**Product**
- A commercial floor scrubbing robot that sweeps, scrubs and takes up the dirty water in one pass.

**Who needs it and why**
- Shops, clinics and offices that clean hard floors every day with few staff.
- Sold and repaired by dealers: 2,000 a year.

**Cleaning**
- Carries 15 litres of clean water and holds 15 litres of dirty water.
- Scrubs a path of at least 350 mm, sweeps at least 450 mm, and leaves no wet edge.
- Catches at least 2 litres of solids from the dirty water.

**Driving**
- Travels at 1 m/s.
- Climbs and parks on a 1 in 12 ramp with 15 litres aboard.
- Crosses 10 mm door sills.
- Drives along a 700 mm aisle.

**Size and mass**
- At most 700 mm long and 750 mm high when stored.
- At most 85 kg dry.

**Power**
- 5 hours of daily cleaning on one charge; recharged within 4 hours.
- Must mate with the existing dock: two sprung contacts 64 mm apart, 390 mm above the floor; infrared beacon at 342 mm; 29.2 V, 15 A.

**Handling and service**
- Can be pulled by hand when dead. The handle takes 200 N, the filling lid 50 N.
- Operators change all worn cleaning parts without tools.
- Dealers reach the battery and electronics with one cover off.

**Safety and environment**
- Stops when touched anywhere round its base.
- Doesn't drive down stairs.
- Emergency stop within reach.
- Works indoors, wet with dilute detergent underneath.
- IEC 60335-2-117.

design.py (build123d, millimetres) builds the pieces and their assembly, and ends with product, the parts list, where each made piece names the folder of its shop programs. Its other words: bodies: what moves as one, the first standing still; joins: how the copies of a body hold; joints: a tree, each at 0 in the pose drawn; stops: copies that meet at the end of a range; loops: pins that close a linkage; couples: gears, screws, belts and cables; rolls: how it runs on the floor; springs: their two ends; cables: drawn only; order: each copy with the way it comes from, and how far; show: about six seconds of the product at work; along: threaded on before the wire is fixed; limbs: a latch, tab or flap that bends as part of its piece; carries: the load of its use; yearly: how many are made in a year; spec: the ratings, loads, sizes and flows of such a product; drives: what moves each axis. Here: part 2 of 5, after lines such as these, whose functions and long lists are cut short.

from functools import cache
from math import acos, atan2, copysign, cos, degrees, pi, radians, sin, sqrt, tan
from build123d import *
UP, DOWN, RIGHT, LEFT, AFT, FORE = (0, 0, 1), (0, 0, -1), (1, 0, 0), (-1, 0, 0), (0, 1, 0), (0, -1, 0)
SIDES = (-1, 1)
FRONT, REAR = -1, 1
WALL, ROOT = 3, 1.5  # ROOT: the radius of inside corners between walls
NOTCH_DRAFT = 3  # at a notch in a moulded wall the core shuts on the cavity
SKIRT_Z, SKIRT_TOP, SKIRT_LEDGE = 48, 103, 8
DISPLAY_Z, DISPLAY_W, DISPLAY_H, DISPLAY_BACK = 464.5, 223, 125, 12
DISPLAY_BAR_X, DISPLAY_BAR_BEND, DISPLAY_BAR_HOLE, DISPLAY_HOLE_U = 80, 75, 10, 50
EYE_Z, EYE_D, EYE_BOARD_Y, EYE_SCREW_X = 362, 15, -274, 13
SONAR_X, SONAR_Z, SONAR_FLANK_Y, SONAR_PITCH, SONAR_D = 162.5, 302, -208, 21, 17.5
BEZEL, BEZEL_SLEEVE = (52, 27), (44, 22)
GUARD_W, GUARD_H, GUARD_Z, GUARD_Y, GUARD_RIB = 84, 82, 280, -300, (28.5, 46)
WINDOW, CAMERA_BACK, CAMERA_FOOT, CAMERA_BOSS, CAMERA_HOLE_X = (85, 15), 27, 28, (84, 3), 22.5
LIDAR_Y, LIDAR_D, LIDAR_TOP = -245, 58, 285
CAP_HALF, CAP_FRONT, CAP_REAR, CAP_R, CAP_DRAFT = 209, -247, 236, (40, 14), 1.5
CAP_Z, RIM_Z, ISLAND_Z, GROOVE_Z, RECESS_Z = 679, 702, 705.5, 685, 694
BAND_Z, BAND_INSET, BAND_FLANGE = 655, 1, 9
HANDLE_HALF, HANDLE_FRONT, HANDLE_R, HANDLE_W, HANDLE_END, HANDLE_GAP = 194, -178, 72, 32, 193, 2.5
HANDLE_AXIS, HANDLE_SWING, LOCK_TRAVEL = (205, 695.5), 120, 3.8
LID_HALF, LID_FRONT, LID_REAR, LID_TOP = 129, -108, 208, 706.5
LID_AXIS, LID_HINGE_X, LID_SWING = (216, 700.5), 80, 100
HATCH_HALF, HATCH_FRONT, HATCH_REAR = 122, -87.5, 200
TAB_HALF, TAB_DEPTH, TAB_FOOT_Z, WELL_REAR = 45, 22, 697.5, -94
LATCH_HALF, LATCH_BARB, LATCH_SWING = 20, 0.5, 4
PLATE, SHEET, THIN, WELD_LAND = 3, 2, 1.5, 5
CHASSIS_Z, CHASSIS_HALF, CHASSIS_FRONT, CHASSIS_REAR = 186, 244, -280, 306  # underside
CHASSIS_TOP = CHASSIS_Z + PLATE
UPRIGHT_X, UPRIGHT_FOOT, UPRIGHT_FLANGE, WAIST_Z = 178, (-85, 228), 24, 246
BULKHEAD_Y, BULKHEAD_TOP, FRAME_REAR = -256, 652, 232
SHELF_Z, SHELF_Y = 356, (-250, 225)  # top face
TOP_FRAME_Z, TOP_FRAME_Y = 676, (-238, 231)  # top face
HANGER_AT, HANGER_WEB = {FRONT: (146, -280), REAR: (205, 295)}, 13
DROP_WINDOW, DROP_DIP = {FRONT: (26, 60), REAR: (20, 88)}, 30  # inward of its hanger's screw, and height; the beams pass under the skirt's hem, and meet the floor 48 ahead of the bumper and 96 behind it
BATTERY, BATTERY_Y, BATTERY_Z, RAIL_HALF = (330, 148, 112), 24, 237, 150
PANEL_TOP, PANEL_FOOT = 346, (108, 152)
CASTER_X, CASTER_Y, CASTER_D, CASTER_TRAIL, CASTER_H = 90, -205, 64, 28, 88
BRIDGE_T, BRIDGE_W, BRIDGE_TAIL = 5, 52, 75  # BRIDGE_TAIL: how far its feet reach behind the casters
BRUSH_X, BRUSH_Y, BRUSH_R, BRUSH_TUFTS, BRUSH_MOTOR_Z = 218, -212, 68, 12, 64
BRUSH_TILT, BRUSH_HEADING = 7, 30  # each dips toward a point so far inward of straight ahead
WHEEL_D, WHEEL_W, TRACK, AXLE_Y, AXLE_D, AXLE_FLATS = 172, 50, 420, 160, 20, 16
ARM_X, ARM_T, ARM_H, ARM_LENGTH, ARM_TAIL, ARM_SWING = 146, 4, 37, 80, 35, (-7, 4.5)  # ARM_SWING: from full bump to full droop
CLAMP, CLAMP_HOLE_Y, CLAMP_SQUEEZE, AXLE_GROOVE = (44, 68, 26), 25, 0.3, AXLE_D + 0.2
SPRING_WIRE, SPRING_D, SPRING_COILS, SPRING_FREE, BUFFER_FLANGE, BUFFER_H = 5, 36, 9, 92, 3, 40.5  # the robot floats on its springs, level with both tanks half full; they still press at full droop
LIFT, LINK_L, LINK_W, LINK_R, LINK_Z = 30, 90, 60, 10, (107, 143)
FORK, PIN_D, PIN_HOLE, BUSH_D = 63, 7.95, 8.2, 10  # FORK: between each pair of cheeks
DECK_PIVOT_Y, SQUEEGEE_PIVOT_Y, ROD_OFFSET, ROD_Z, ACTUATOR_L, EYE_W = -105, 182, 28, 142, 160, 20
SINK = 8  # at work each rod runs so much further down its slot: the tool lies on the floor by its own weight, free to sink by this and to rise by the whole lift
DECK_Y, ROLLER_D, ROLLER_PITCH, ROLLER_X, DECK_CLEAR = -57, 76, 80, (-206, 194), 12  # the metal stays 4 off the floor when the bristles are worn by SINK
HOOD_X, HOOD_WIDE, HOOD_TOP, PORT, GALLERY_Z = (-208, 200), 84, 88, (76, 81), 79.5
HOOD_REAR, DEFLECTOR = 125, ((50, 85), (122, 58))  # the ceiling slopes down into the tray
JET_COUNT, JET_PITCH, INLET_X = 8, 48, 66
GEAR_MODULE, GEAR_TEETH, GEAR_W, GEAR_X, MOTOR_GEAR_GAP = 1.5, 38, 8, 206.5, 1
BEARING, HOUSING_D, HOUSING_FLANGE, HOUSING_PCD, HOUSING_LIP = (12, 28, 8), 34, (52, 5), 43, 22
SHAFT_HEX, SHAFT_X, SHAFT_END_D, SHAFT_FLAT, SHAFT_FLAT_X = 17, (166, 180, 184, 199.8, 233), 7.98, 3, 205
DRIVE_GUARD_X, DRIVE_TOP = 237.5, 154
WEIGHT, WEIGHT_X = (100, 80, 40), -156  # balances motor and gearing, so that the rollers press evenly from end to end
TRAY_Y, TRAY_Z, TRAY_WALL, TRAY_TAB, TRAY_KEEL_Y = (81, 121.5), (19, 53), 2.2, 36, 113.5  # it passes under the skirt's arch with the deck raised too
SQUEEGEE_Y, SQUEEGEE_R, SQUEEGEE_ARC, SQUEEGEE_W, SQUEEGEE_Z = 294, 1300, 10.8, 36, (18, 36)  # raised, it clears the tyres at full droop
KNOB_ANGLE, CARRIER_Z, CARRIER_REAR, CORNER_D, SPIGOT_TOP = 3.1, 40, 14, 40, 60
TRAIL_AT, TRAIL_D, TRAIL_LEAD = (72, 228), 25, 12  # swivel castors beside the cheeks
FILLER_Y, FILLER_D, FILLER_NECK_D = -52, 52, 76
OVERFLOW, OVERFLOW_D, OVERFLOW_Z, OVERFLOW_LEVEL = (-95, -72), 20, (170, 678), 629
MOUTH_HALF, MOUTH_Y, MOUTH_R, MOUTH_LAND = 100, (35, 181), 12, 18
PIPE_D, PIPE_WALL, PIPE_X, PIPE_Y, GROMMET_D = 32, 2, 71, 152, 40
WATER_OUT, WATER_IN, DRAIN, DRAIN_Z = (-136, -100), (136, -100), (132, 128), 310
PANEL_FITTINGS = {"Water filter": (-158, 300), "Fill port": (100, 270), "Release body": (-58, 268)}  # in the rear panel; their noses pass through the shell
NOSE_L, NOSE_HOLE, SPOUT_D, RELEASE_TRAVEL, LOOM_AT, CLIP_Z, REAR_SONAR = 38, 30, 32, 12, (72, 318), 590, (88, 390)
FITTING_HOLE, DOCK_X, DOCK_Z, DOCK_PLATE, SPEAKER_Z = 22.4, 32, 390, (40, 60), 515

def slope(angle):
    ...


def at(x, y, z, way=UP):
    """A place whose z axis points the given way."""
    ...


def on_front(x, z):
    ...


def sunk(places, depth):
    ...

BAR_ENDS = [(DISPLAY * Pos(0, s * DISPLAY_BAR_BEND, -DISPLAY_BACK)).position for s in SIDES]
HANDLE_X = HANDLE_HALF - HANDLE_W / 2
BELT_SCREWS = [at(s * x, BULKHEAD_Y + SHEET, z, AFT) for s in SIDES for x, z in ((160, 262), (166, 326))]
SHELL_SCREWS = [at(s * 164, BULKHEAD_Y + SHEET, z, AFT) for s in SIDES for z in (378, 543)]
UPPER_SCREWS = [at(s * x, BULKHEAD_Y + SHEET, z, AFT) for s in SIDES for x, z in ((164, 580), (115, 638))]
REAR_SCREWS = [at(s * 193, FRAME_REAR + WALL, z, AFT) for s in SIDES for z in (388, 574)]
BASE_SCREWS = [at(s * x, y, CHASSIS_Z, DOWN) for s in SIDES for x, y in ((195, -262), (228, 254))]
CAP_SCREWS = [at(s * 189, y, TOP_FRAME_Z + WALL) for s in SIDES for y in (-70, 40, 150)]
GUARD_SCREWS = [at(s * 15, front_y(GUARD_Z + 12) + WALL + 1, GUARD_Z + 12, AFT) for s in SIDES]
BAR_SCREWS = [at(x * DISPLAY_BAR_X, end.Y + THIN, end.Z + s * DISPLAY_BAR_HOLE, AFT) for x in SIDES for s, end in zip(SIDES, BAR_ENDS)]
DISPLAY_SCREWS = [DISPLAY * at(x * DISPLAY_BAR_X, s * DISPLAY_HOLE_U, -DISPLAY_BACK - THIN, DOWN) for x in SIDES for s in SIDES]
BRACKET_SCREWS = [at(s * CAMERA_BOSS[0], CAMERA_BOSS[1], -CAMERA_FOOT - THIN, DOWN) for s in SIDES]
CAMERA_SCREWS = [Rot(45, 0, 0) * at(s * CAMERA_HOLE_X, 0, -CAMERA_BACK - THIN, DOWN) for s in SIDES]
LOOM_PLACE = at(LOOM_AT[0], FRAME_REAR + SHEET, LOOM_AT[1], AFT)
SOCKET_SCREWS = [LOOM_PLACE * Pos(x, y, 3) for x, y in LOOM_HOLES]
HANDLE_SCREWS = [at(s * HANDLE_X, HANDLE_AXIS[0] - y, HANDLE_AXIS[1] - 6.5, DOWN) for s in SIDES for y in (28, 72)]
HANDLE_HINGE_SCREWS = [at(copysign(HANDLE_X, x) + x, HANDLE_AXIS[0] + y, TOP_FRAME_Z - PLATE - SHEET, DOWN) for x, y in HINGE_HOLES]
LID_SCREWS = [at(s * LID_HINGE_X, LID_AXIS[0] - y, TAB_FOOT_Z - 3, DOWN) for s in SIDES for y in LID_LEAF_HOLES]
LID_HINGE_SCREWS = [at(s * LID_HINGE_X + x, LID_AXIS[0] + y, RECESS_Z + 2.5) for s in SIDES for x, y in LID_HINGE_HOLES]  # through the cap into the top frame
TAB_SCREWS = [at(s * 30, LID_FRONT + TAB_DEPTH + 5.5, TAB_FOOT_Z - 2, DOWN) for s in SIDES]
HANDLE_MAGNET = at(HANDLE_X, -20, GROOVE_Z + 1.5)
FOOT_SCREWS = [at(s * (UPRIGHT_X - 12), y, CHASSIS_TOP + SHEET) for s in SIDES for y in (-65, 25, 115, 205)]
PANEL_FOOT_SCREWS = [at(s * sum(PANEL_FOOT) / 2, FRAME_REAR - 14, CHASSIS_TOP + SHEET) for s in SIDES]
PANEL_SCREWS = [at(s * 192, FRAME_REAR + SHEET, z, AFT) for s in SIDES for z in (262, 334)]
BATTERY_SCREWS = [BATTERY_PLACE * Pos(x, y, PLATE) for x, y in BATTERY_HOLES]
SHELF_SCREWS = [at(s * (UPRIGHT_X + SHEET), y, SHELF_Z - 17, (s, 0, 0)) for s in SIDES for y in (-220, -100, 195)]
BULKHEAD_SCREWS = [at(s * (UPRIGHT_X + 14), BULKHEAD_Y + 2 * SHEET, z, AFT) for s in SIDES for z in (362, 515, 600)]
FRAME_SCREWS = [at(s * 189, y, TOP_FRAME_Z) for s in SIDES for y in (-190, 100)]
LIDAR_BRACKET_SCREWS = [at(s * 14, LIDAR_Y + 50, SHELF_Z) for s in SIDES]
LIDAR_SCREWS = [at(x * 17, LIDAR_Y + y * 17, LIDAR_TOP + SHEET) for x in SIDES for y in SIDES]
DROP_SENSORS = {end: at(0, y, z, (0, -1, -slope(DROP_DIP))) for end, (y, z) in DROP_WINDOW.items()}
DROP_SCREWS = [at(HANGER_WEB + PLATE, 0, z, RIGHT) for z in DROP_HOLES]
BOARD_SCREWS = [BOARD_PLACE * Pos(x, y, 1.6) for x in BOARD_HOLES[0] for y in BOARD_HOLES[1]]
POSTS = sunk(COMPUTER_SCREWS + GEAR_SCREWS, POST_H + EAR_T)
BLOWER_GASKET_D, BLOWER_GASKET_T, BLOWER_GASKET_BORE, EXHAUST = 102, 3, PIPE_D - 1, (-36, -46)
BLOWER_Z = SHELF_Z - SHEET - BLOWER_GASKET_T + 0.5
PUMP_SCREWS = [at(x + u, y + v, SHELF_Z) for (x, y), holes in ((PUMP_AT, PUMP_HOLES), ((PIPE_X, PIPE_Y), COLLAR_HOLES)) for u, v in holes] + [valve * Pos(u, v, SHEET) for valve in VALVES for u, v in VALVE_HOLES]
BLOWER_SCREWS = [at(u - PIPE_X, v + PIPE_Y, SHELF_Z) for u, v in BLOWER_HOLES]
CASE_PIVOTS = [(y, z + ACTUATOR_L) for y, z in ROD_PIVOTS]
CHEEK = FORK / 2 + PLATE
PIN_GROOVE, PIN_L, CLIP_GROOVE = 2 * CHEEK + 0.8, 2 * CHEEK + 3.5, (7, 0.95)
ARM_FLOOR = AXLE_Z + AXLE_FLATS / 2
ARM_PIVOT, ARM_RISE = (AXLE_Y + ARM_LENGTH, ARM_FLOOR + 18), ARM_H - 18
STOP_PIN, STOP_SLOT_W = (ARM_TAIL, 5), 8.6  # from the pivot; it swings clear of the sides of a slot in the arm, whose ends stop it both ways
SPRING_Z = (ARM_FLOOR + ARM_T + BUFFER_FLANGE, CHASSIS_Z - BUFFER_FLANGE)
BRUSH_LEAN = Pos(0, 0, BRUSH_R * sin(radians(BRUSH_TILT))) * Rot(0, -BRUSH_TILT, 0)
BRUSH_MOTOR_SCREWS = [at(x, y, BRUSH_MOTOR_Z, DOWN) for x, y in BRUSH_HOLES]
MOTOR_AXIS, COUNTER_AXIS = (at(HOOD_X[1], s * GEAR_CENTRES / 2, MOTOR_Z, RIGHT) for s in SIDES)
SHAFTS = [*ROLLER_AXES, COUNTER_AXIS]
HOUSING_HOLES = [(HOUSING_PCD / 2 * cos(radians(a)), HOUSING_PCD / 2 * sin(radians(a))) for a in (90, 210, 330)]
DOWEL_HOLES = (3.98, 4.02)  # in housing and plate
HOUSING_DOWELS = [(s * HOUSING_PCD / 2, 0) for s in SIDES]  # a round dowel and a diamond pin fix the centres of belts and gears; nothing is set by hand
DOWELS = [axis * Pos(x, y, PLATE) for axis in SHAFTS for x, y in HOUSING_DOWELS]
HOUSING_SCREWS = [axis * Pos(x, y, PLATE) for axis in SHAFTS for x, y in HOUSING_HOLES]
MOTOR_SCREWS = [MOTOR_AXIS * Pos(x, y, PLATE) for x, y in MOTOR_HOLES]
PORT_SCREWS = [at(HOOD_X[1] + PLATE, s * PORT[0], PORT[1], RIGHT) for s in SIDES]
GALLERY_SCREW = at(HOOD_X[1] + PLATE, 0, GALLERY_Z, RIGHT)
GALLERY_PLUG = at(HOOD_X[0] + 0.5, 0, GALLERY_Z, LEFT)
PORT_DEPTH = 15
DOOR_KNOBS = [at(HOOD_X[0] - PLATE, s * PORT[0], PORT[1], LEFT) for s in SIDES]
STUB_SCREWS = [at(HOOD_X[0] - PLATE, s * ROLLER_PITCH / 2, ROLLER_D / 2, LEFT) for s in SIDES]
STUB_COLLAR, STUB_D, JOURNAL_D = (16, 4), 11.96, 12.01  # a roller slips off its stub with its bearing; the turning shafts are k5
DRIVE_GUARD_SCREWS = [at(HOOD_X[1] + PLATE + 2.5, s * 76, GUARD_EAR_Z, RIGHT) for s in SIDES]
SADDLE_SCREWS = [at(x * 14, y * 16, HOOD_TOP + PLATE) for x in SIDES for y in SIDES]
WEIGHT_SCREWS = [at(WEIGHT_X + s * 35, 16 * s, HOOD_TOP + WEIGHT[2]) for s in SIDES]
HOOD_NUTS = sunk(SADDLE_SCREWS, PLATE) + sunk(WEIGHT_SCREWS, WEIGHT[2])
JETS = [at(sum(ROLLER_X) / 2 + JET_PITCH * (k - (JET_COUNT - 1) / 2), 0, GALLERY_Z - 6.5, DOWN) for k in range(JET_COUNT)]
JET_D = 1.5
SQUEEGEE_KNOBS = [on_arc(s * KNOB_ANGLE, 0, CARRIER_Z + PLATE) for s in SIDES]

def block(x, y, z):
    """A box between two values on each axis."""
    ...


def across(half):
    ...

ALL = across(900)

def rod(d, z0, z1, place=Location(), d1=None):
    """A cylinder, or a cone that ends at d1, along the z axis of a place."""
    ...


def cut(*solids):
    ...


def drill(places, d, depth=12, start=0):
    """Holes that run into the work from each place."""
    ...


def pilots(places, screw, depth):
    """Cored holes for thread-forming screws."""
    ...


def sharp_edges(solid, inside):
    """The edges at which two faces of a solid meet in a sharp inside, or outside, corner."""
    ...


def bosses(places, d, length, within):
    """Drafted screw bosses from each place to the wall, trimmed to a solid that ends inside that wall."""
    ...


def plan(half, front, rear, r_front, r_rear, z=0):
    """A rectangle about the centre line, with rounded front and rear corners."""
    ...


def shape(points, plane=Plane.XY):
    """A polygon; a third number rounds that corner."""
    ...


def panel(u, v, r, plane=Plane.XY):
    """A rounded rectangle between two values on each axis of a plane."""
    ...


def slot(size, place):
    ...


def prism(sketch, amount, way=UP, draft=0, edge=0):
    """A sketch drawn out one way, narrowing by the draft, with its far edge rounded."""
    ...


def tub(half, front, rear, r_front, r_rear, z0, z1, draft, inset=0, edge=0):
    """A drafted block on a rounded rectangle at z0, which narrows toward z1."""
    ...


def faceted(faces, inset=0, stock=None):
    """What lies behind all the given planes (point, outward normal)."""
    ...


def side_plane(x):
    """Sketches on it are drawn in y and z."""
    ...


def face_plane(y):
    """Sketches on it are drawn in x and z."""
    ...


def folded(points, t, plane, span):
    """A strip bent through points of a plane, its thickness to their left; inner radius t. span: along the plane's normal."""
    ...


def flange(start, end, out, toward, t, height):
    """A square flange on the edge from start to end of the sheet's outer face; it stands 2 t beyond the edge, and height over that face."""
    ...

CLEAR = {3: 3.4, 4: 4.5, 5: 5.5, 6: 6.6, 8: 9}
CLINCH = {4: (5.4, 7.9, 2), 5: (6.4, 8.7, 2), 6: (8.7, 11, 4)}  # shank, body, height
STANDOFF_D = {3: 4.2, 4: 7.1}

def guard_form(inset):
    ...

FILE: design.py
def make_lidar_guard():
    pitch, length = GUARD_RIB
    with BuildPart() as guard:
        add(guard_form(0))
        cut(guard_form(2.5))
        ends = sunk(GUARD_SCREWS, WALL)
        bosses(ends, 7, 20, guard_form(1))
        pilots(ends, 3.5, ends[0].position.Y - GUARD_Y - 2.5)
        for x in (-pitch, 0, pitch):
            add(prism(panel((x - 1.2, x + 1.2), (GUARD_Z - length / 2, GUARD_Z + length / 2), 1, face_plane(GUARD_Y)), 2, FORE, 8))
        add(prism(panel(across(pitch), (GUARD_Z - 1.2, GUARD_Z + 1.2), 1, face_plane(GUARD_Y)), 1.8, FORE, 8))
        split(bisect_by=Plane(on_front(0, GUARD_Z)), keep=Keep.TOP)
    return guard.part


def make_sonar_bezel():
    with BuildPart() as bezel:
        add(prism(slot(BEZEL, Location()), 2, UP, 10, 0.8))
        add(prism(slot([size + 0.6 for size in BEZEL_SLEEVE], Location()), 8, DOWN, 0.5))
        add(prism(slot([size + 1.6 for size in BEZEL_SLEEVE], Pos(0, 0, -WALL - 0.4)), 2.4, DOWN, 15))  # barb
        drill([Pos(s * SONAR_PITCH / 2, 0, 2) for s in SIDES], SONAR_D - 0.4)
        cut(*[rod(4.4, -8, -1, Pos(0, s * 7), 4) for s in SIDES])
    return bezel.part


# ================================================================ top
def cap_block(z0, z1, inset=0, edge=0):
    return tub(CAP_HALF, CAP_FRONT, CAP_REAR, *CAP_R, z0, z1, CAP_DRAFT, inset + (z0 - CAP_Z) * slope(CAP_DRAFT), edge)


def band_opening(top):
    inset = BAND_INSET + BAND_FLANGE
    return tub(CAP_HALF - inset, CAP_FRONT + inset, CAP_REAR - BAND_INSET - WALL - 0.8, CAP_R[0] - inset, 4, CAP_Z - 2 * WALL, top, 0)


def band_form(z0, z1, inset):
    return tub(CAP_HALF, CAP_FRONT, CAP_REAR, *CAP_R, z0, z1, 1, BAND_INSET + inset + (z0 - BAND_Z - 12) * slope(1))


def make_light_band():
    with BuildPart() as band:
        add(band_form(BAND_Z, CAP_Z, 0))
        cut(band_form(BAND_Z - 1, CAP_Z - WALL, WALL), band_opening(CAP_Z + 1))
    return band.part


@cache
def cap_form(inset):
    """Rim, the groove that takes the handle, the island inside it and the lid's recess; or a surface so far inside them."""
    inner, floor = HANDLE_W + HANDLE_GAP, GROOVE_Z - inset
    island = tub(HANDLE_HALF - inner, HANDLE_FRONT + inner, CAP_REAR - 2, HANDLE_R - inner, 8, floor - 1, ISLAND_Z - inset, CAP_DRAFT, inset, 0 if inset else 2)
    island = faceted([((0, HANDLE_END - 15, ISLAND_Z), (0, slope(5), 1))], inset, island)
    with BuildPart() as groove:
        add(tub(HANDLE_HALF, HANDLE_FRONT, 400, HANDLE_R, 10, RIM_Z + 1, floor, CAP_DRAFT, -HANDLE_GAP - inset))
        cut(island)
        fillet(groove.edges().group_by(Axis.Z)[0], ROOT + inset)
    with BuildPart() as form:
        add([cap_block(CAP_Z - inset, RIM_Z - inset, inset, 0 if inset else 2.5), island])
        cut(groove.part)
        cut(tub(LID_HALF + 2.5, LID_FRONT - 2.5, 400, 8, 8, ISLAND_Z + 1, RECESS_Z - inset, CAP_DRAFT, -inset, ROOT + inset))
        cut(tub(TAB_HALF, HANDLE_FRONT + 20, WELL_REAR, 4, 4, ISLAND_Z + 1, floor, CAP_DRAFT, -inset, ROOT + inset))  # finger room for grip and tab
        if inset == WALL:  # these become the inside corners of the underside
            fillet([e for e in sharp_edges(form.part, inside=False) if e.center().Z > CAP_Z], ROOT)
    return form.part.solid()


def cap_wells(wall):
    return [rod(9 + 2 * wall, -wall, GROOVE_Z - TOP_FRAME_Z - WALL - wall / 2, place, 9.4 + 2 * wall) for place in CAP_SCREWS]


def make_top_cap():
    with BuildPart() as cap:
        add(cap_form(0))
        cut(cap_form(WALL))
        cut(tub(HATCH_HALF, HATCH_FRONT, HATCH_REAR, 6, 6, RECESS_Z - WALL - 1, RECESS_Z + 1, 0))
        for s in SIDES:  # the handle's hinges stand on the frame below
            cut(block((s * HANDLE_X - 16.5, s * HANDLE_X + 16.5), (HANDLE_AXIS[0] - 18, CAP_REAR - 3.6), (GROOVE_Z - WALL - 1, GROOVE_Z + 0.01)))
        add(cap_wells(WALL))
        cut(*cap_wells(0))
        drill(CAP_SCREWS, CLEAR[4])
        add([rod(8.4, TOP_FRAME_Z - place.position.Z, -4, place, 8.8) for place in LID_HINGE_SCREWS])
        cut(*[rod(CLEAR[4] + 0.4, 0, TOP_FRAME_Z - place.position.Z, place, CLEAR[4]) for place in LID_HINGE_SCREWS])
    return cap.part


@cache
def handle_form(inset):
    low, top = GROOVE_Z + 1 - inset, ISLAND_Z + 0.5 - inset
    with BuildPart() as form:
        add(tub(HANDLE_HALF, HANDLE_FRONT, HANDLE_END, HANDLE_R, 5, low, top, CAP_DRAFT, inset))
        cut(tub(HANDLE_HALF - HANDLE_W, HANDLE_FRONT + HANDLE_W, 400, HANDLE_R - HANDLE_W, 5, top + 1, low - 1, CAP_DRAFT, -inset - 0.5))
        fillet([e for e in form.edges().group_by(Axis.Z)[-1] if e.center().Y < HANDLE_END - 8 and e.length > 20], 4.5 - inset if inset else 4.4)
    return form.part.solid()


def handle_notches():
    """For the hinge tongues, and for the fingers that lift the grip."""
    height, floor, grip = HANDLE_SCREWS[0].position.Z + 5 - GROOVE_Z, Plane.XY.offset(GROOVE_Z), HANDLE_FRONT + HANDLE_W
    tongues = [prism(panel((s * HANDLE_X - 10, s * HANDLE_X + 10), (HANDLE_END - 6, HANDLE_END + 3), 1, floor), height, UP, NOTCH_DRAFT) for s in SIDES]
    return [*tongues, prism(panel(across(38), (grip - 6, grip + 3), 1, floor), 12, UP, NOTCH_DRAFT)]


def make_handle():
    roof, low = ISLAND_Z + 0.5 - WALL / 2, GROOVE_Z + 3
    with BuildPart() as handle:
        add(handle_form(0))
        cut(handle_form(WALL))
        ribs = [panel((x - 1, x + 1), (-200, -100), 0.5, Plane.XY.offset(roof)) for x in range(-100, 101, 50)]
        ribs += [panel((s * HANDLE_X - 20, s * HANDLE_X + 20), (y - 1, y + 1), 0.5, Plane.XY.offset(roof)) for s in SIDES for y in range(-95, 106, 50)]
        add([prism(rib, roof - low, DOWN, 0.75) & handle_form(WALL / 2) for rib in ribs])
        ends = sunk(HANDLE_SCREWS, 5)
        bosses(ends, 8.4, 12, handle_form(WALL / 2))
        pilots(ends, 4.2, 9.8)
        cut(*handle_notches())
        add(rod(14, 0, roof - HANDLE_MAGNET.position.Z, HANDLE_MAGNET, 14.4))
        cut(rod(10.1, 0, 3, HANDLE_MAGNET), rod(9, 3, roof - HANDLE_MAGNET.position.Z - WALL / 2, HANDLE_MAGNET, 8.6))
    return handle.part


@cache
def lid_form(inset):
    return tub(LID_HALF, LID_FRONT, LID_REAR, 6, 6, RECESS_Z - inset, LID_TOP - inset, CAP_DRAFT, inset, max(2 - inset, 0.5))


def lid_notches():
    """For the tab and the hinge tongues."""
    hinges = [prism(panel((s * LID_HINGE_X - 7, s * LID_HINGE_X + 7), (LID_REAR - 6, LID_REAR + 3), 1, Plane.XY.offset(RECESS_Z - 1)), TAB_FOOT_Z - RECESS_Z + 1, UP, NOTCH_DRAFT) for s in SIDES]
    return [tub(TAB_HALF + 1.1, LID_FRONT - 9, LID_FRONT + TAB_DEPTH + 1.1, 1.6, 1.6, RECESS_Z - 1, LID_TOP + 1, NOTCH_DRAFT), *hinges]


def make_lid():
    roof = LID_TOP - WALL / 2
    with BuildPart() as lid:
        add(lid_form(0))
        cut(lid_form(WALL))
        ribs = [panel(across(LID_HALF), (y - 0.9, y + 0.9), 0.5, Plane.XY.offset(roof)) for y in (-10, 70, 150)]
        add([prism(rib, 7, DOWN, 1) & lid_form(WALL / 2) for rib in ribs])
        ribs = [panel((x - 0.9, x + 0.9), (-10, LID_REAR), 0.5, Plane.XY.offset(roof)) for x in (s * LID_HINGE_X + side * 9 for s in SIDES for side in SIDES)]
        add([prism(rib, roof - RECESS_Z - 1, DOWN, 1) & lid_form(WALL / 2) for rib in ribs])
        ends = sunk(LID_SCREWS, 3) + sunk(TAB_SCREWS, 2)
        bosses(ends, 6.4, 9, lid_form(WALL / 2))
        pilots(ends, 2.9, 7)
        cut(*lid_notches())
    return lid.part


def tab_moulding():
    """Finger pull, two feet and between them the springy latch that hooks under the hatch's edge; a pull of about 12 N rides it over its ramp."""
    back, latch, barb, under = LID_FRONT + TAB_DEPTH, HATCH_FRONT + 0.3, RECESS_Z - WALL - 0.2, LID_TOP - WALL
    tongue = [(back, under + 1), (back, barb - 3.5), (latch + 0.4, barb - 3.5), (HATCH_FRONT - LATCH_BARB, barb - 1.1), (latch, barb), (latch, under + 1)]
    legs = [(s * (LATCH_HALF + 3), s * (TAB_HALF - 3)) for s in SIDES]
    with BuildPart() as tab:
        add(prism(panel(across(TAB_HALF), (under, LID_TOP), 0.6, face_plane(back)), TAB_DEPTH, FORE, 0.6))
        extrude(shape(tongue, side_plane(-LATCH_HALF)), amount=2 * LATCH_HALF)
        add([prism(panel(x, (TAB_FOOT_Z - 2.1, under + 1), 0.6, face_plane(back)), 2.5, FORE, 1) for x in legs])
        add([prism(panel(x, (TAB_FOOT_Z - 2.05, TAB_FOOT_Z + 0.05), 0.6, face_plane(back - 1)), 11, AFT, 0.6) for x in legs])
    return tab.part


def make_lid_tab():
    with BuildPart() as tab:
        add(tab_moulding())
        drill(TAB_SCREWS, 3.2, 3, -1)
    return tab.part


# ================================================================ frame
def window(x, y, z, r=8):
    """A rounded opening through a level sheet."""
    return prism(panel(x, y, r, Plane.XY.offset(z - 5)), 10)


def side_window(x, y, z, r=10):
    return prism(panel(y, z, r, side_plane(x - 5)), 10, RIGHT)


def channel(web_z, tip_z, outline, half, t):
    """A U about the plane x = 0, its cheeks cut to an outline in y and z."""
    way = 1 if tip_z > web_z else -1
    points = [(-half * way, tip_z + way), (-half * way, web_z), (half * way, web_z), (half * way, tip_z + way)]
    return folded(points, t, Plane.XZ, ALL) & prism(shape(outline, side_plane(-100)), 200, RIGHT)


def cross_holes(points, d=PIN_HOLE):
    drill([at(100, y, z, RIGHT) for y, z in points], d, 200)


def make_chassis():
    half, rear = CHASSIS_HALF - 2 * PLATE, CHASSIS_REAR - 2 * PLATE
    corners = [(100, -252, 6), (100, CHASSIS_FRONT, 6), (half, CHASSIS_FRONT, 36), (half, rear, 28)]
    with BuildPart() as chassis:
        extrude(shape(corners + [(-x, y, r) for x, y, r in corners[::-1]], Plane.XY.offset(CHASSIS_Z)), amount=PLATE)
        add([flange((s * half, -225, CHASSIS_TOP), (s * half, 245, CHASSIS_TOP), (s, 0, 0), DOWN, PLATE, 33) for s in SIDES])
        add(flange((-170, rear, CHASSIS_TOP), (170, rear, CHASSIS_TOP), AFT, DOWN, PLATE, 26))
        for s in SIDES:  # ways for hoses and looms
            cut(window((s * 44, s * 102), (186, 262), CHASSIS_Z, 18), window((s * 48, s * 104), (-150, -95), CHASSIS_Z, 12), window((s * 56, s * 104), (112, 170), CHASSIS_Z, 12))
        drill([at(0, y, CHASSIS_TOP) for y, _ in CASE_PIVOTS], 34)
        drill([at(s * ARM_X, AXLE_Y, CHASSIS_TOP) for s in SIDES], 8)
        drill([at(*OVERFLOW, CHASSIS_TOP)], OVERFLOW_D + 8)
        drill(FOOT_SCREWS + PANEL_FOOT_SCREWS, CLINCH[6][0])
        drill(BASE_SCREWS, CLEAR[4])
    return chassis.part


def make_caster_bridge():
    """Its legs widen to the rear, and its feet carry a bump on a caster past the brush brackets to the chassis' flanges."""
    leg, toe, foot = CASTER_X + 34, CASTER_X + 66, CHASSIS_HALF - 2 * PLATE - WELD_LAND
    half, under = BRIDGE_W / 2, CHASSIS_Z - BRIDGE_T
    points = [(-foot, under), (-leg, under), (-leg, CASTER_H), (leg, CASTER_H), (leg, under), (foot, under)]
    flank = [(-half, CASTER_H), (half, CASTER_H), (half, CASTER_H + 16, 10), (BRIDGE_TAIL, under - 13, 10), (BRIDGE_TAIL, CHASSIS_Z), (-half, CHASSIS_Z)]
    plan = [(toe, -half, 10), (toe + 30, 0, 10), (foot, 0, 10), (foot, BRIDGE_TAIL, 10)]
    with BuildPart() as bridge:
        add(folded(points, BRIDGE_T, Plane.XZ, (-BRIDGE_TAIL, BRIDGE_TAIL)))
        extrude(shape(flank, side_plane(-foot)), amount=2 * foot, mode=Mode.INTERSECT)
        extrude(shape(plan + [(-x, y, r) for x, y, r in plan[::-1]], Plane.XY), amount=CHASSIS_Z, mode=Mode.INTERSECT)
        drill([at(s * CASTER_X, 0, CASTER_H + BRIDGE_T) for s in SIDES], 12.5)
    return bridge.part


def cheek(outline):
    """A flat lug about the plane x = 0; two of them, welded FORK apart, carry a pin."""
    extrude(shape(outline, side_plane(-PLATE / 2)), amount=PLATE)


def make_pivot_cheek():
    """Carries a pair of links under the chassis."""
    near, far = (CHASSIS_Z - z - LIFT / 2 for z in LINK_Z[::-1])
    with BuildPart() as lug:
        cheek([(-25, 0), (25, 0), (25, 18, 8), (11, far + 11, 8), (-11, far + 11, 8), (-25, 18, 8)])
        cross_holes([(0, near), (0, far)])
    return lug.part


def make_actuator_cheek():
    height = CASE_PIVOTS[0][1] - CHASSIS_TOP
    with BuildPart() as lug:
        cheek([(-20, 0), (20, 0), (20, 18, 8), (11, height + 11, 8), (-11, height + 11, 8), (-20, 18, 8)])
        cross_holes([(0, height)])
    return lug.part


def make_wheel_cheek():
    top = CHASSIS_Z - ARM_PIVOT[1]
    with BuildPart() as lug:
        cheek([(-22, top), (50, top), (50, -12, 10), (-13, -12, 8), (-22, top - 20, 8)])
        cross_holes([(0, 0), STOP_PIN])
    return lug.part


def make_brush_bracket():
    tip, web = (BRUSH_LEAN * Pos(26, 0, BRUSH_MOTOR_Z)).position, -44
    points = [(web + 28, CHASSIS_Z), (web, CHASSIS_Z), (web, tip.Z - (tip.X - web) * slope(BRUSH_TILT)), (tip.X, tip.Z)]
    with BuildPart() as bracket:
        add(folded(points, PLATE, Plane.XZ, across(20)))
        drill([BRUSH_LEAN * at(0, 0, BRUSH_MOTOR_Z, DOWN)], 12.2, PLATE + 1, -1)
        drill([BRUSH_LEAN * place for place in BRUSH_MOTOR_SCREWS], CLEAR[3], PLATE + 1, -1)
    return bracket.part


def hanger(end):
    """Its web stands fore and aft, edge on to a bump. Its foot carries the skirt, and its tail a drop sensor."""
    (y, z), outer, knee = DROP_WINDOW[end], HANGER_WEB + PLATE, SKIRT_TOP + 2 * PLATE
    web = [(-9, knee), (13, knee, 1.5), (13, z - 4, 3), (y + 8, z - 4, 3), (y + 23, z + 5, 3), (y + 23, CHASSIS_Z), (1, CHASSIS_Z), (-9, knee + 16, 8)]
    with BuildPart() as bracket:
        extrude(shape(web, side_plane(HANGER_WEB)), amount=PLATE)
        add(flange((outer, -9, knee), (outer, 9, knee), DOWN, LEFT, PLATE, outer + 9))
        drill([at(0, 0, SKIRT_TOP + PLATE)], CLINCH[5][0])
        drill([DROP_SENSORS[end] * place for place in DROP_SCREWS], CLEAR[3])
    return bracket.part


def make_skirt_hanger():
    return hanger(FRONT)


def make_right_hanger():
    """The left one's mirror image, so that the driver reaches both sensors from the middle."""
    with BuildPart() as bracket:
        add(mirror(hanger(FRONT), Plane.YZ, mode=Mode.PRIVATE))
    return bracket.part


def make_rear_hanger():
    return hanger(REAR)


def on_side(side, places):
    return [place for place in places if side * place.position.X > 0]


def upright(side):
    inner, outer, lip = side * UPRIGHT_X, side * (UPRIGHT_X + SHEET), 2 * SHEET
    low, top, front, rear = CHASSIS_TOP + lip, TOP_FRAME_Z - PLATE - lip, BULKHEAD_Y + SHEET + lip, FRAME_REAR - lip
    outline = [(UPRIGHT_FOOT[0], low), (rear, low), (rear, top), (-226, top, 3), (-226, BULKHEAD_TOP, 3), (front, BULKHEAD_TOP), (front, WAIST_Z), (UPRIGHT_FOOT[0], WAIST_Z, 8)]
    out = (side, 0, 0)
    with BuildPart() as frame:
        extrude(shape(outline, side_plane(min(inner, outer))), amount=SHEET)
        add(flange((outer, UPRIGHT_FOOT[0] + 4, low), (outer, UPRIGHT_FOOT[1] - 4, low), DOWN, (-side, 0, 0), SHEET, UPRIGHT_FLANGE))
        add(flange((inner, -212, top), (inner, rear, top), UP, out, SHEET, UPRIGHT_FLANGE - 2))
        add(flange((inner, front, WAIST_Z + 4), (inner, front, BULKHEAD_TOP - 4), FORE, out, SHEET, UPRIGHT_FLANGE))
        add(flange((inner, rear, WAIST_Z + 4), (inner, rear, BULKHEAD_TOP - 4), AFT, out, SHEET, UPRIGHT_FLANGE))
        for y, z in (((-228, -70), (380, 600)), ((-200, -84), (264, 322)), ((134, 198), (246, 322))):
            cut(side_window(inner, y, z))
        if side > 0:  # the battery slides out here
            cut(side_window(inner, (BATTERY_Y - BATTERY[1] / 2 - 2, BATTERY_Y + BATTERY[1] / 2 + 2), (BATTERY_Z - 2, BATTERY_Z + BATTERY[2] + 2), 7))
        drill(on_side(side, BATTERY_SCREWS), CLINCH[5][0])
        drill(on_side(side, BOARD_SCREWS), STANDOFF_D[3], 20)
        drill(on_side(side, POSTS), STANDOFF_D[4], 1, -3)
        drill([at(place.position.X, FRAME_REAR, place.position.Z, AFT) for place in BULKHEAD_SCREWS], 9, 3)  # for the driver
        drill(FOOT_SCREWS, CLEAR[6])
        drill(SHELF_SCREWS, CLEAR[5])
        drill(BULKHEAD_SCREWS + HANDLE_HINGE_SCREWS, CLEAR[5], 6)
        drill(REAR_SCREWS + PANEL_SCREWS, CLINCH[5][0], 6)
        drill(FRAME_SCREWS + CAP_SCREWS, CLINCH[4][0])
    return frame.part


def make_left_upright():
    return upright(-1)


def make_right_upright():
    return upright(1)

def make_shelf():
    half, (front, rear) = UPRIGHT_X - 2 * SHEET, (SHELF_Y[0] + 2 * SHEET, SHELF_Y[1] - 2 * SHEET)
    with BuildPart() as shelf:
        extrude(panel(across(half), (front, rear), 2, Plane.XY.offset(SHELF_Z - SHEET)), amount=SHEET)
        spans = ((-1, front + 4, rear - 4), (1, front + 4, BATTERY_Y - BATTERY[1] / 2 - 20), (1, BATTERY_Y + BATTERY[1] / 2 + 20, rear - 4))
        add([flange((s * half, y0, SHELF_Z), (s * half, y1, SHELF_Z), (s, 0, 0), DOWN, SHEET, 28) for s, y0, y1 in spans])
        add([flange((4 - half, y, SHELF_Z), (half - 4, y, SHELF_Z), way, DOWN, SHEET, 22) for y, way in ((front, FORE), (rear, AFT))])
        cut(*[window((s * 36, s * 150), (-234, -200), SHELF_Z) for s in SIDES])
        cut(window((DRAIN[0] - 18, DRAIN[0] + 18), (DRAIN[1] - 18, DRAIN[1] + 42), SHELF_Z, 8))
        drill([at(s * PIPE_X, PIPE_Y, SHELF_Z) for s in SIDES], PIPE_D + 10)
        drill([at(*OVERFLOW, SHELF_Z)], OVERFLOW_D + 8)
        drill([at(*p, SHELF_Z) for p in (WATER_OUT, WATER_IN)], 22)
        drill(SHELF_SCREWS, CLINCH[5][0], 6)
        drill(LIDAR_BRACKET_SCREWS + PUMP_SCREWS + BLOWER_SCREWS, CLEAR[4])
    return shelf.part


CABLE_HOLE_D, CABLE_HOLES = 20, [at(x, BULKHEAD_Y, z, FORE) for x, z in ((-SONAR_X, SONAR_Z), (SONAR_X, SONAR_Z), (0, EYE_Z + 14))]


def make_bulkhead():
    half, notch = UPRIGHT_X + UPRIGHT_FLANGE, LIDAR_D / 2 + 5
    corners = [(notch, LIDAR_TOP + 12, 5), (notch, WAIST_Z, 3), (half, WAIST_Z, 5), (half, BULKHEAD_TOP, 5)]
    with BuildPart() as bulkhead:
        extrude(shape(corners + [(-x, z, r) for x, z, r in corners[::-1]], face_plane(BULKHEAD_Y + SHEET)), amount=SHEET)
        cut(*[prism(panel(across(x), z, 8, face_plane(BULKHEAD_Y - 1)), 5, AFT) for x, z in ((94, (552, 604)), (120, (404, 536)))])
        drill(CABLE_HOLES, CABLE_HOLE_D)
        drill(BULKHEAD_SCREWS, CLINCH[5][0])
        drill(BELT_SCREWS + SHELL_SCREWS + UPPER_SCREWS, CLEAR[4])
    return bulkhead.part


def make_rear_panel():
    """Braces the uprights sideways against the chassis, and carries all that has a hose."""
    (near, far), half, low, back = PANEL_FOOT, UPRIGHT_X + UPRIGHT_FLANGE, CHASSIS_TOP + 2 * SHEET, FRAME_REAR + SHEET
    corners = [(near - 22, WAIST_Z, 12), (near, low + 12, 4), (near, low), (far, low), (far, low + 12, 4), (half, WAIST_Z + 6, 5), (half, PANEL_TOP, 5)]
    with BuildPart() as brace:
        extrude(shape(corners + [(-p[0], *p[1:]) for p in corners[::-1]], face_plane(back)), amount=SHEET)
        add([flange((s * near, back, low), (s * far, back, low), DOWN, FORE, SHEET, 26) for s in SIDES])
        cut(prism(panel(across(22.5), across(10.5), 2, Plane(LOOM_PLACE)), 3, FORE))
        drill([at(x, back, z, AFT) for x, z in PANEL_FITTINGS.values()], FITTING_HOLE)
        drill([at(DRAIN[0], back, DRAIN_Z, AFT)], SPOUT_D + 0.4)
        drill([at(EXHAUST[0] - PIPE_X, back, BLOWER_Z + EXHAUST[1], AFT)], 50)
        drill(SOCKET_SCREWS, CLEAR[4])
        drill(PANEL_SCREWS, CLEAR[5])
        drill(PANEL_FOOT_SCREWS, CLEAR[6])
    return brace.part


def make_top_frame():
    half, front, rear = UPRIGHT_X + UPRIGHT_FLANGE + 1, TOP_FRAME_Y[0] + 2 * PLATE, TOP_FRAME_Y[1]
    land = MOUTH_LAND + 4
    with BuildPart() as frame:
        extrude(plan(half, front, rear, 30, 10, TOP_FRAME_Z - PLATE), amount=PLATE)
        add(flange((-165, front, TOP_FRAME_Z), (165, front, TOP_FRAME_Z), FORE, DOWN, PLATE, 21))  # carries the light strip
        cut(window(across(MOUTH_HALF + land), (MOUTH_Y[0] - land, MOUTH_Y[1] + land), TOP_FRAME_Z, MOUTH_R + land))
        drill([at(0, FILLER_Y, TOP_FRAME_Z)], FILLER_NECK_D + 8)
        drill([at(*OVERFLOW, TOP_FRAME_Z)], OVERFLOW_D + 18)
        cut(window(across(150), (-215, -125), TOP_FRAME_Z, 12))
        drill(sunk(LID_HINGE_SCREWS, RECESS_Z + 2.5 - TOP_FRAME_Z), 4)
        drill(FRAME_SCREWS + CAP_SCREWS, CLEAR[4])
        drill(HANDLE_HINGE_SCREWS, CLEAR[5])
    return frame.part


def make_battery_rail():
    """The battery slides on two of these, at a height that clears the base cover. Hoses pass through its web."""
    edge, top = BATTERY[1] / 2 + 0.5, BATTERY_Z - CHASSIS_TOP
    with BuildPart() as rail:
        add(folded([(edge, top + 16), (edge, top), (edge - 26, top), (edge - 26, 0)], PLATE, Plane.YZ, across(RAIL_HALF)))
        cut(*[prism(panel((s * 20, s * 132), (8, top - 14), 8, face_plane(edge - 28)), 7, AFT) for s in SIDES])
    return rail.part


def make_lidar_bracket():
    under, web = SHELF_Z - 2 * SHEET, LIDAR_Y + 36
    with BuildPart() as bracket:
        add(folded([(LIDAR_Y - 25, LIDAR_TOP), (web, LIDAR_TOP), (web, under), (LIDAR_Y + 59, under)], SHEET, Plane.YZ, across(25)))
        drill(LIDAR_SCREWS, CLEAR[3])
        drill(LIDAR_BRACKET_SCREWS, CLINCH[4][0])
    return bracket.part


def make_camera_bracket():
    knee = CAMERA_BACK * sqrt(2) - CAMERA_FOOT
    foot = CAMERA_BOSS[0] + 6
    with BuildPart() as bracket:
        add(folded([(knee + 14, 14 - CAMERA_FOOT), (knee, -CAMERA_FOOT), (CAMERA_BOSS[1] - 6, -CAMERA_FOOT)], THIN, Plane.YZ, across(CAMERA_HOLE_X + 7)))
        extrude(panel(across(foot), (CAMERA_BOSS[1] - 6, knee - THIN * slope(22.5)), 1, Plane.XY.offset(-CAMERA_FOOT - THIN)), amount=THIN)
        drill(BRACKET_SCREWS, 3.8, 3)
        drill(CAMERA_SCREWS, CLEAR[3], 3, -1)
    return bracket.part


def make_display_bar():
    low, high = ((end.Y, end.Z - DISPLAY_Z) for end in BAR_ENDS)
    reach, shift = DISPLAY_BAR_HOLE + 6, Pos(DISPLAY_BAR_X, 0, -DISPLAY_Z)
    with BuildPart() as bar:
        add(folded([(high[0], high[1] + reach), high, low, (low[0], low[1] - reach)], THIN, Plane.YZ, across(7)))
        drill([shift * place for place in BAR_SCREWS[:2]], 3.8, 3, -1)
        drill([shift * place for place in DISPLAY_SCREWS[:2]], CLEAR[3], 3, -1)
    return bar.part


def make_dock_plate():
    with BuildPart() as plate:
        extrude(panel(across(DOCK_PLATE[0] / 2), across(DOCK_PLATE[1] / 2), 5), amount=SHEET)
        drill([at(0, s * 22, SHEET) for s in SIDES], CLEAR[4])
    return plate.part


# ================================================================ wheel arms and lifts
def make_wheel_arm():
    floor, nose = ARM_FLOOR - ARM_PIVOT[1], -ARM_LENGTH - CLAMP[1] / 2 - 2
    bump, droop = (Vector(LINK_W, *STOP_PIN).rotate(Axis.X, -end) for end in ARM_SWING)
    swing = bump - droop  # at full bump the tyre stays 4 off the chassis
    with BuildPart() as arm:
        add(channel(floor, ARM_RISE + 1, [(nose, floor - 1), (ARM_TAIL + 9, floor - 1), (ARM_TAIL + 9, ARM_RISE, 4), (nose, ARM_RISE, 6)], LINK_W / 2, ARM_T))
        cross_holes([(0, 0)], BUSH_D)
        cut(prism(slot((swing.length + PIN_D, STOP_SLOT_W), Location(Plane(droop + swing / 2, x_dir=swing, z_dir=RIGHT))), 2 * LINK_W, LEFT))
        drill([at(0, s * CLAMP_HOLE_Y - ARM_LENGTH, floor + ARM_T) for s in SIDES], CLEAR[8])
        drill([at(0, -ARM_LENGTH, floor + ARM_T)], 8)
    return arm.part


def make_axle_clamp():
    """Its groove is shallower than the axle's flats are apart, so the screws squeeze the axle against the arm."""
    width, length, height = CLAMP
    with BuildPart() as clamp:
        add(block(across(width / 2), across(length / 2), (-height, 0)))
        cut(block(ALL, across(AXLE_GROOVE / 2), (CLAMP_SQUEEZE - AXLE_FLATS, 1)))
        drill([at(0, s * CLAMP_HOLE_Y, 0) for s in SIDES], 8, height)
    return clamp.part


def make_wheel_spring():
    with BuildPart() as spring:
        add(rod(SPRING_D, 0, SPRING_Z[1] - SPRING_Z[0]))
        cut(rod(SPRING_D - 2 * SPRING_WIRE, 0, SPRING_Z[1] - SPRING_Z[0]))
    return spring.part


def turned(points):
    """A section in radius and height, revolved about z."""
    revolve(shape(points, Plane.XZ), Axis.Z)


def make_buffer():
    """Seats and guides the spring; the two of one wheel meet 3 before the arm's stop."""
    with BuildPart() as buffer:
        turned([(0, BUFFER_H - 20), (3, BUFFER_H - 20), (3.5, BUFFER_H), (9, BUFFER_H), (SPRING_D / 2 - SPRING_WIRE - 0.5, BUFFER_FLANGE), (SPRING_D / 2 - 0.5, BUFFER_FLANGE), (SPRING_D / 2 - 0.5, 0), (4.05, 0), (4.05, -3), (0, -3)])
    return buffer.part


def make_link():
    side = [(-LINK_R, -LINK_R, 8), (LINK_L + LINK_R, -LINK_R, 8), (LINK_L + LINK_R, LINK_R, 8), (-LINK_R, LINK_R, 8)]
    half = LINK_W / 2
    with BuildPart() as link:
        add(folded([(half, 0), (half, LINK_R + 2 * PLATE), (-half, LINK_R + 2 * PLATE), (-half, 0)], PLATE, Plane.XZ, (18 - LINK_L, -18)))
        for x in (-half, half - PLATE):
            extrude(shape(side, side_plane(x)), amount=PLATE)
        cross_holes([(0, 0), (LINK_L, 0)], BUSH_D)
    return link.part


def pin_profile():
    r = PIN_D / 2
    return [(0, 2.5), (5.5, 2.5), (6, 2), (6, 0), (r, 0), (r, 0.6 - PIN_L), (r - 0.6, -PIN_L), (0, -PIN_L)]


def make_pin():
    with BuildPart() as pin:
        turned(pin_profile())
        cut(rod(10, -PIN_GROOVE, -PIN_GROOVE - CLIP_GROOVE[1]) - rod(CLIP_GROOVE[0], 0, -PIN_L))  # for an E-clip DIN 6799 7
    return pin.part


SPACER = (12, PIN_HOLE, (FORK - EYE_W) / 2 - 0.5)


def make_spacer():
    r, bore, length = SPACER[0] / 2, SPACER[1] / 2, SPACER[2]
    with BuildPart() as spacer:
        turned([(bore, 0), (r, 0), (r, length - 0.5), (r - 0.5, length), (bore, length)])
    return spacer.part


def tool_cheek(y, foot, end, knee):
    """Two link pivots, and the slot in which the tool floats on the actuator's pin. Its toe stiffens the plate that it stands on."""
    top, back, travel = LINK_Z[1] + LINK_R, y + ROD_OFFSET + 12, SINK + LIFT
    with BuildPart() as lug:
        cheek([(y - 12, foot), (end, foot), (end, foot + 9, 4), (back, foot + knee, 10), (back, top, 8), (y - 12, top, 8)])
        cross_holes([(y, z) for z in LINK_Z])
        cut(prism(slot((PIN_HOLE + travel, PIN_HOLE), at(100, y + ROD_OFFSET, ROD_Z - travel / 2, RIGHT) * Rot(0, 0, 90)), 200, LEFT))
    return lug.part


def make_deck_cheek():
    return tool_cheek(DECK_PIVOT_Y - DECK_Y, HOOD_TOP + PLATE, 20, 24)


def make_carrier_cheek():
    return tool_cheek(SQUEEGEE_PIVOT_Y - SQUEEGEE_Y, CARRIER_Z + PLATE, CARRIER_REAR - WELD_LAND, 38)


def make_deck_saddle():
    with BuildPart() as saddle:
        extrude(panel(across(CHEEK + WELD_LAND), (DECK_PIVOT_Y - DECK_Y - 12 - WELD_LAND, 26), 4, Plane.XY.offset(HOOD_TOP)), amount=PLATE)
        drill(SADDLE_SCREWS, CLEAR[5])
    return saddle.part


def make_squeegee_carrier():
    """Its slots are open to the rear, so that a snagged squeegee pulls off."""
    x, y, half = TRAIL_AT[0], TRAIL_AT[1] - SQUEEGEE_Y, CHEEK + WELD_LAND
    corners = [(half, SQUEEGEE_PIVOT_Y - SQUEEGEE_Y - 12 - WELD_LAND, 4), (half, y - 30, 8), (x + 16, y - 13, 10), (x + 16, CARRIER_REAR, 6)]
    with BuildPart() as carrier:
        extrude(shape(corners + [(-p[0], *p[1:]) for p in corners[::-1]], Plane.XY.offset(CARRIER_Z)), amount=PLATE)
        for seat, d in [(Vector(), PIPE_D + 7)] + [(knob.position, CLEAR[5]) for knob in SQUEEGEE_KNOBS]:
            cut(prism(slot((40 + d, d), Pos(seat.X, seat.Y + 20, CARRIER_Z) * Rot(0, 0, 90)), PLATE))
        drill([at(s * x, y, CARRIER_Z + PLATE) for s in SIDES], CLEAR[6])
    return carrier.part


# ================================================================ roller deck
def hood_section():
    """With two screw ports at the tap's core size, the water gallery between the rollers, and two grooves in which the tray slides."""
    wide, top, low, (knee, eave) = HOOD_WIDE, HOOD_TOP, DECK_CLEAR, DEFLECTOR
    hook, lip, ledge = TRAY_Y[1] - TRAY_WALL - 0.5, TRAY_KEEL_Y - 0.5, low + 2.5
    outside = [(-wide, low + 2, 1), (-wide, top, 6), (knee[0] + 0.5, top, 8), (HOOD_REAR, eave[1] + 2, 4), (HOOD_REAR, low, 3), (lip - 2.5, low, 2), (lip - 2.5, ledge + 3.5, 1), (lip, ledge + 3.5, 1), (lip, ledge)]
    inside = [(eave[0], ledge), (eave[0], TRAY_Z[1] + 0.6), (hook, TRAY_Z[1] + 0.6), (hook, TRAY_Z[1] - 4, 1), (hook - 2.5, TRAY_Z[1] - 4, 1), (hook - 2.5, eave[1] + 2.1, 3), (*knee, 5), (WALL - wide, top - WALL), (WALL - wide, low + 2, 1)]
    with BuildSketch(side_plane(HOOD_X[0])) as section:
        add(shape(outside + inside))
        for y, z, boss, bore in [(s * PORT[0], PORT[1], 10.6, 4.2) for s in SIDES] + [(0, GALLERY_Z, 13, 6.8)]:
            with Locations((y, z)):
                Circle(boss / 2)
                Circle(bore / 2, mode=Mode.SUBTRACT)
    return section.sketch


def make_roller_hood():
    with BuildPart() as hood:
        extrude(hood_section(), amount=HOOD_X[1] - HOOD_X[0])
        drill(PORT_SCREWS + DOOR_KNOBS, 5, PLATE + PORT_DEPTH)
        drill([*sunk([GALLERY_SCREW], PLATE), *sunk([GALLERY_PLUG], -0.5)], 8, PORT_DEPTH)
        drill(HOOD_NUTS, CLINCH[5][0], WALL + 1)
        drill([at(INLET_X, 0, HOOD_TOP)], 5, HOOD_TOP - GALLERY_Z)
        drill(JETS, JET_D, 6)
    return hood.part


def make_drive_plate():
    """Of magnetic stainless: it holds the tray's magnet."""
    wide, eave = HOOD_WIDE, DEFLECTOR[1][1] + 4
    with BuildPart() as plate:
        extrude(shape([(-wide, DECK_CLEAR, 8), (HOOD_REAR, DECK_CLEAR, 5), (HOOD_REAR, eave, 8), (wide, HOOD_TOP + 2, 10), (wide, DRIVE_TOP, 30), (-wide, DRIVE_TOP, 30)], side_plane(HOOD_X[1])), amount=PLATE)
        drill(sunk(SHAFTS, -PLATE), HOUSING_LIP)
        drill(sunk([MOTOR_AXIS], -PLATE), 25.1)
        drill(DOWELS, DOWEL_HOLES[1])
        drill(HOUSING_SCREWS + MOTOR_SCREWS, CLEAR[4])
        drill(PORT_SCREWS, CLEAR[5])
        drill([GALLERY_SCREW], CLEAR[8])
        drill(DRIVE_GUARD_SCREWS, 3)
    return plate.part


def make_deck_weight():
    with BuildPart() as weight:
        add(block(across(WEIGHT[0] / 2), across(WEIGHT[1] / 2), (0, WEIGHT[2])))
        drill([Pos(-WEIGHT_X, 0, -HOOD_TOP) * place for place in WEIGHT_SCREWS], CLEAR[5], WEIGHT[2])
    return weight.part


def make_side_door():
    with BuildPart() as door:
        step, sill = TRAY_Y[0] - 1.5, TRAY_Z[1] + 1.5  # the tray slides out past it
        outline = [(-HOOD_WIDE, DECK_CLEAR + 2, 8), (step, DECK_CLEAR + 2, 8), (step, sill, 2), (HOOD_REAR, sill, 2), (HOOD_REAR, DEFLECTOR[1][1] + 4, 3), (HOOD_WIDE, HOOD_TOP, 8), (-HOOD_WIDE, HOOD_TOP, 6)]
        extrude(shape(outline, side_plane(HOOD_X[0] - PLATE)), amount=PLATE)
        drill(DOOR_KNOBS + STUB_SCREWS, CLEAR[5])
    return door.part


def housing_profile():
    """Two 6001 bearings lie between its lip and the drive plate."""
    seat, (flange_d, flange_t), end = BEARING[1] / 2, HOUSING_FLANGE, -2 * BEARING[2] - 2
    return [(seat + 0.5, 0), (flange_d / 2 - 0.5, 0), (flange_d / 2, -0.5), (flange_d / 2, -flange_t), (HOUSING_D / 2, -flange_t), (HOUSING_D / 2, end + 0.5), (HOUSING_D / 2 - 0.5, end), (HOUSING_LIP / 2, end), (HOUSING_LIP / 2, end + 2), (seat, end + 2), (seat, -0.5)]


def make_bearing_housing():
    with BuildPart() as housing:
        turned(housing_profile())
        drill([at(x, y, 0) for x, y in HOUSING_HOLES], 4, HOUSING_FLANGE[1])
        drill([at(x, y, 0) for x, y in HOUSING_DOWELS], DOWEL_HOLES[0], HOUSING_FLANGE[1])
    return housing.part


SHAFT_Z = [x - HOOD_X[1] for x in SHAFT_X]


def shaft_profile():
    _, collar, journal, step, end = SHAFT_Z
    r = SHAFT_END_D / 2
    return [(r - 0.5, end), (r, end - 0.5), (r, step), (JOURNAL_D / 2 - 0.4, step), (JOURNAL_D / 2, step - 0.4), (JOURNAL_D / 2, journal), (8, journal), (8, collar)]


def make_roller_shaft():
    with BuildPart() as shaft:
        turned([(0, SHAFT_Z[-1]), *shaft_profile(), (0, SHAFT_Z[1])])
        with BuildSketch(Plane.XY.offset(SHAFT_Z[0])):
            RegularPolygon(SHAFT_HEX / 2, 6, major_radius=False)
        extrude(amount=SHAFT_Z[1] - SHAFT_Z[0])
        cut(block(ALL, (SHAFT_FLAT, 9), (SHAFT_FLAT_X - HOOD_X[1], 99)))
    return shaft.part


def stub_profile():
    (d, collar), end = STUB_COLLAR, STUB_COLLAR[1] + BEARING[2] + 2
    return [(STUB_D / 2 - 0.5, end), (STUB_D / 2, end - 0.5), (STUB_D / 2, collar), (d / 2, collar), (d / 2, 0)]


def make_idler_stub():
    with BuildPart() as stub:
        turned([(0, stub_profile()[0][1]), *stub_profile(), (0, 0)])
        drill([at(0, 0, 0, DOWN)], 5, 20)
    return stub.part


def gear_outline(z):
    """Involute teeth, 20 degrees, with 0.4 of backlash in the pair, as nylon swells in the wet."""
    pitch = GEAR_MODULE * GEAR_TEETH / 2
    base, root, tip = pitch * cos(radians(20)), pitch - 1.25 * GEAR_MODULE, pitch + GEAR_MODULE

    def flank(r, tooth, side):
        involute = lambda a: tan(a) - a
        half = (pi * GEAR_MODULE / 2 - 0.2) / (2 * pitch) + involute(radians(20)) - involute(acos(min(base / r, 1)))
        angle = 2 * pi * tooth / GEAR_TEETH + side * half
        return (r * cos(angle), r * sin(angle))

    with BuildSketch(Plane.XY.offset(z)) as outline:
        with BuildLine():
            for k in range(GEAR_TEETH):
                for side in SIDES:
                    ThreePointArc(*[flank(r, k, side) for r in (root, pitch, tip)])
                Line(flank(tip, k, -1), flank(tip, k, 1))
                Line(flank(root, k, 1), flank(root, k + 1, -1))
        make_face()
    return outline.sketch


def gear(phase, hub_end, flat_end):
    """Hub and flat end so far from the drive plate's inner face."""
    low = GEAR_X - HOOD_X[1]
    with BuildPart() as wheel:
        extrude(gear_outline(low).rotate(Axis.Z, phase * 360 / GEAR_TEETH), amount=GEAR_W)
        cut(rod(48, low, low + GEAR_W - WALL, d1=47.4))  # open toward the plate, so that the web's free face takes the gate
        add(rod(14.7, low + GEAR_W, hub_end, d1=14.3))
        cut(rod(8.05, 0, low + GEAR_W) - block(ALL, (SHAFT_FLAT + 0.03, 9), (flat_end, 99)))
    return wheel.part


def make_motor_gear():
    """It sits against the end of the shaft's flat, and its hub runs clear of the motor's face."""
    return gear(0, MOTOR_GEAR_GAP, SHAFT_FLAT_X - HOOD_X[1])


def make_counter_gear():
    """Its hub sits against the bearing's inner ring."""
    return gear(0.5, 0, GEAR_X - 1 - HOOD_X[1])


def drive_guard_form(inset):
    """Its lower edge is the deck's skid: it meets a sill before the steel plate does."""
    outline = panel(across(69.5 - inset), (DECK_CLEAR - 1.5 + inset, DRIVE_TOP - inset), 29.5 - inset, side_plane(HOOD_X[1] + PLATE))
    return prism(outline, DRIVE_GUARD_X - HOOD_X[1] - PLATE - inset, RIGHT, 1, 4 - inset)
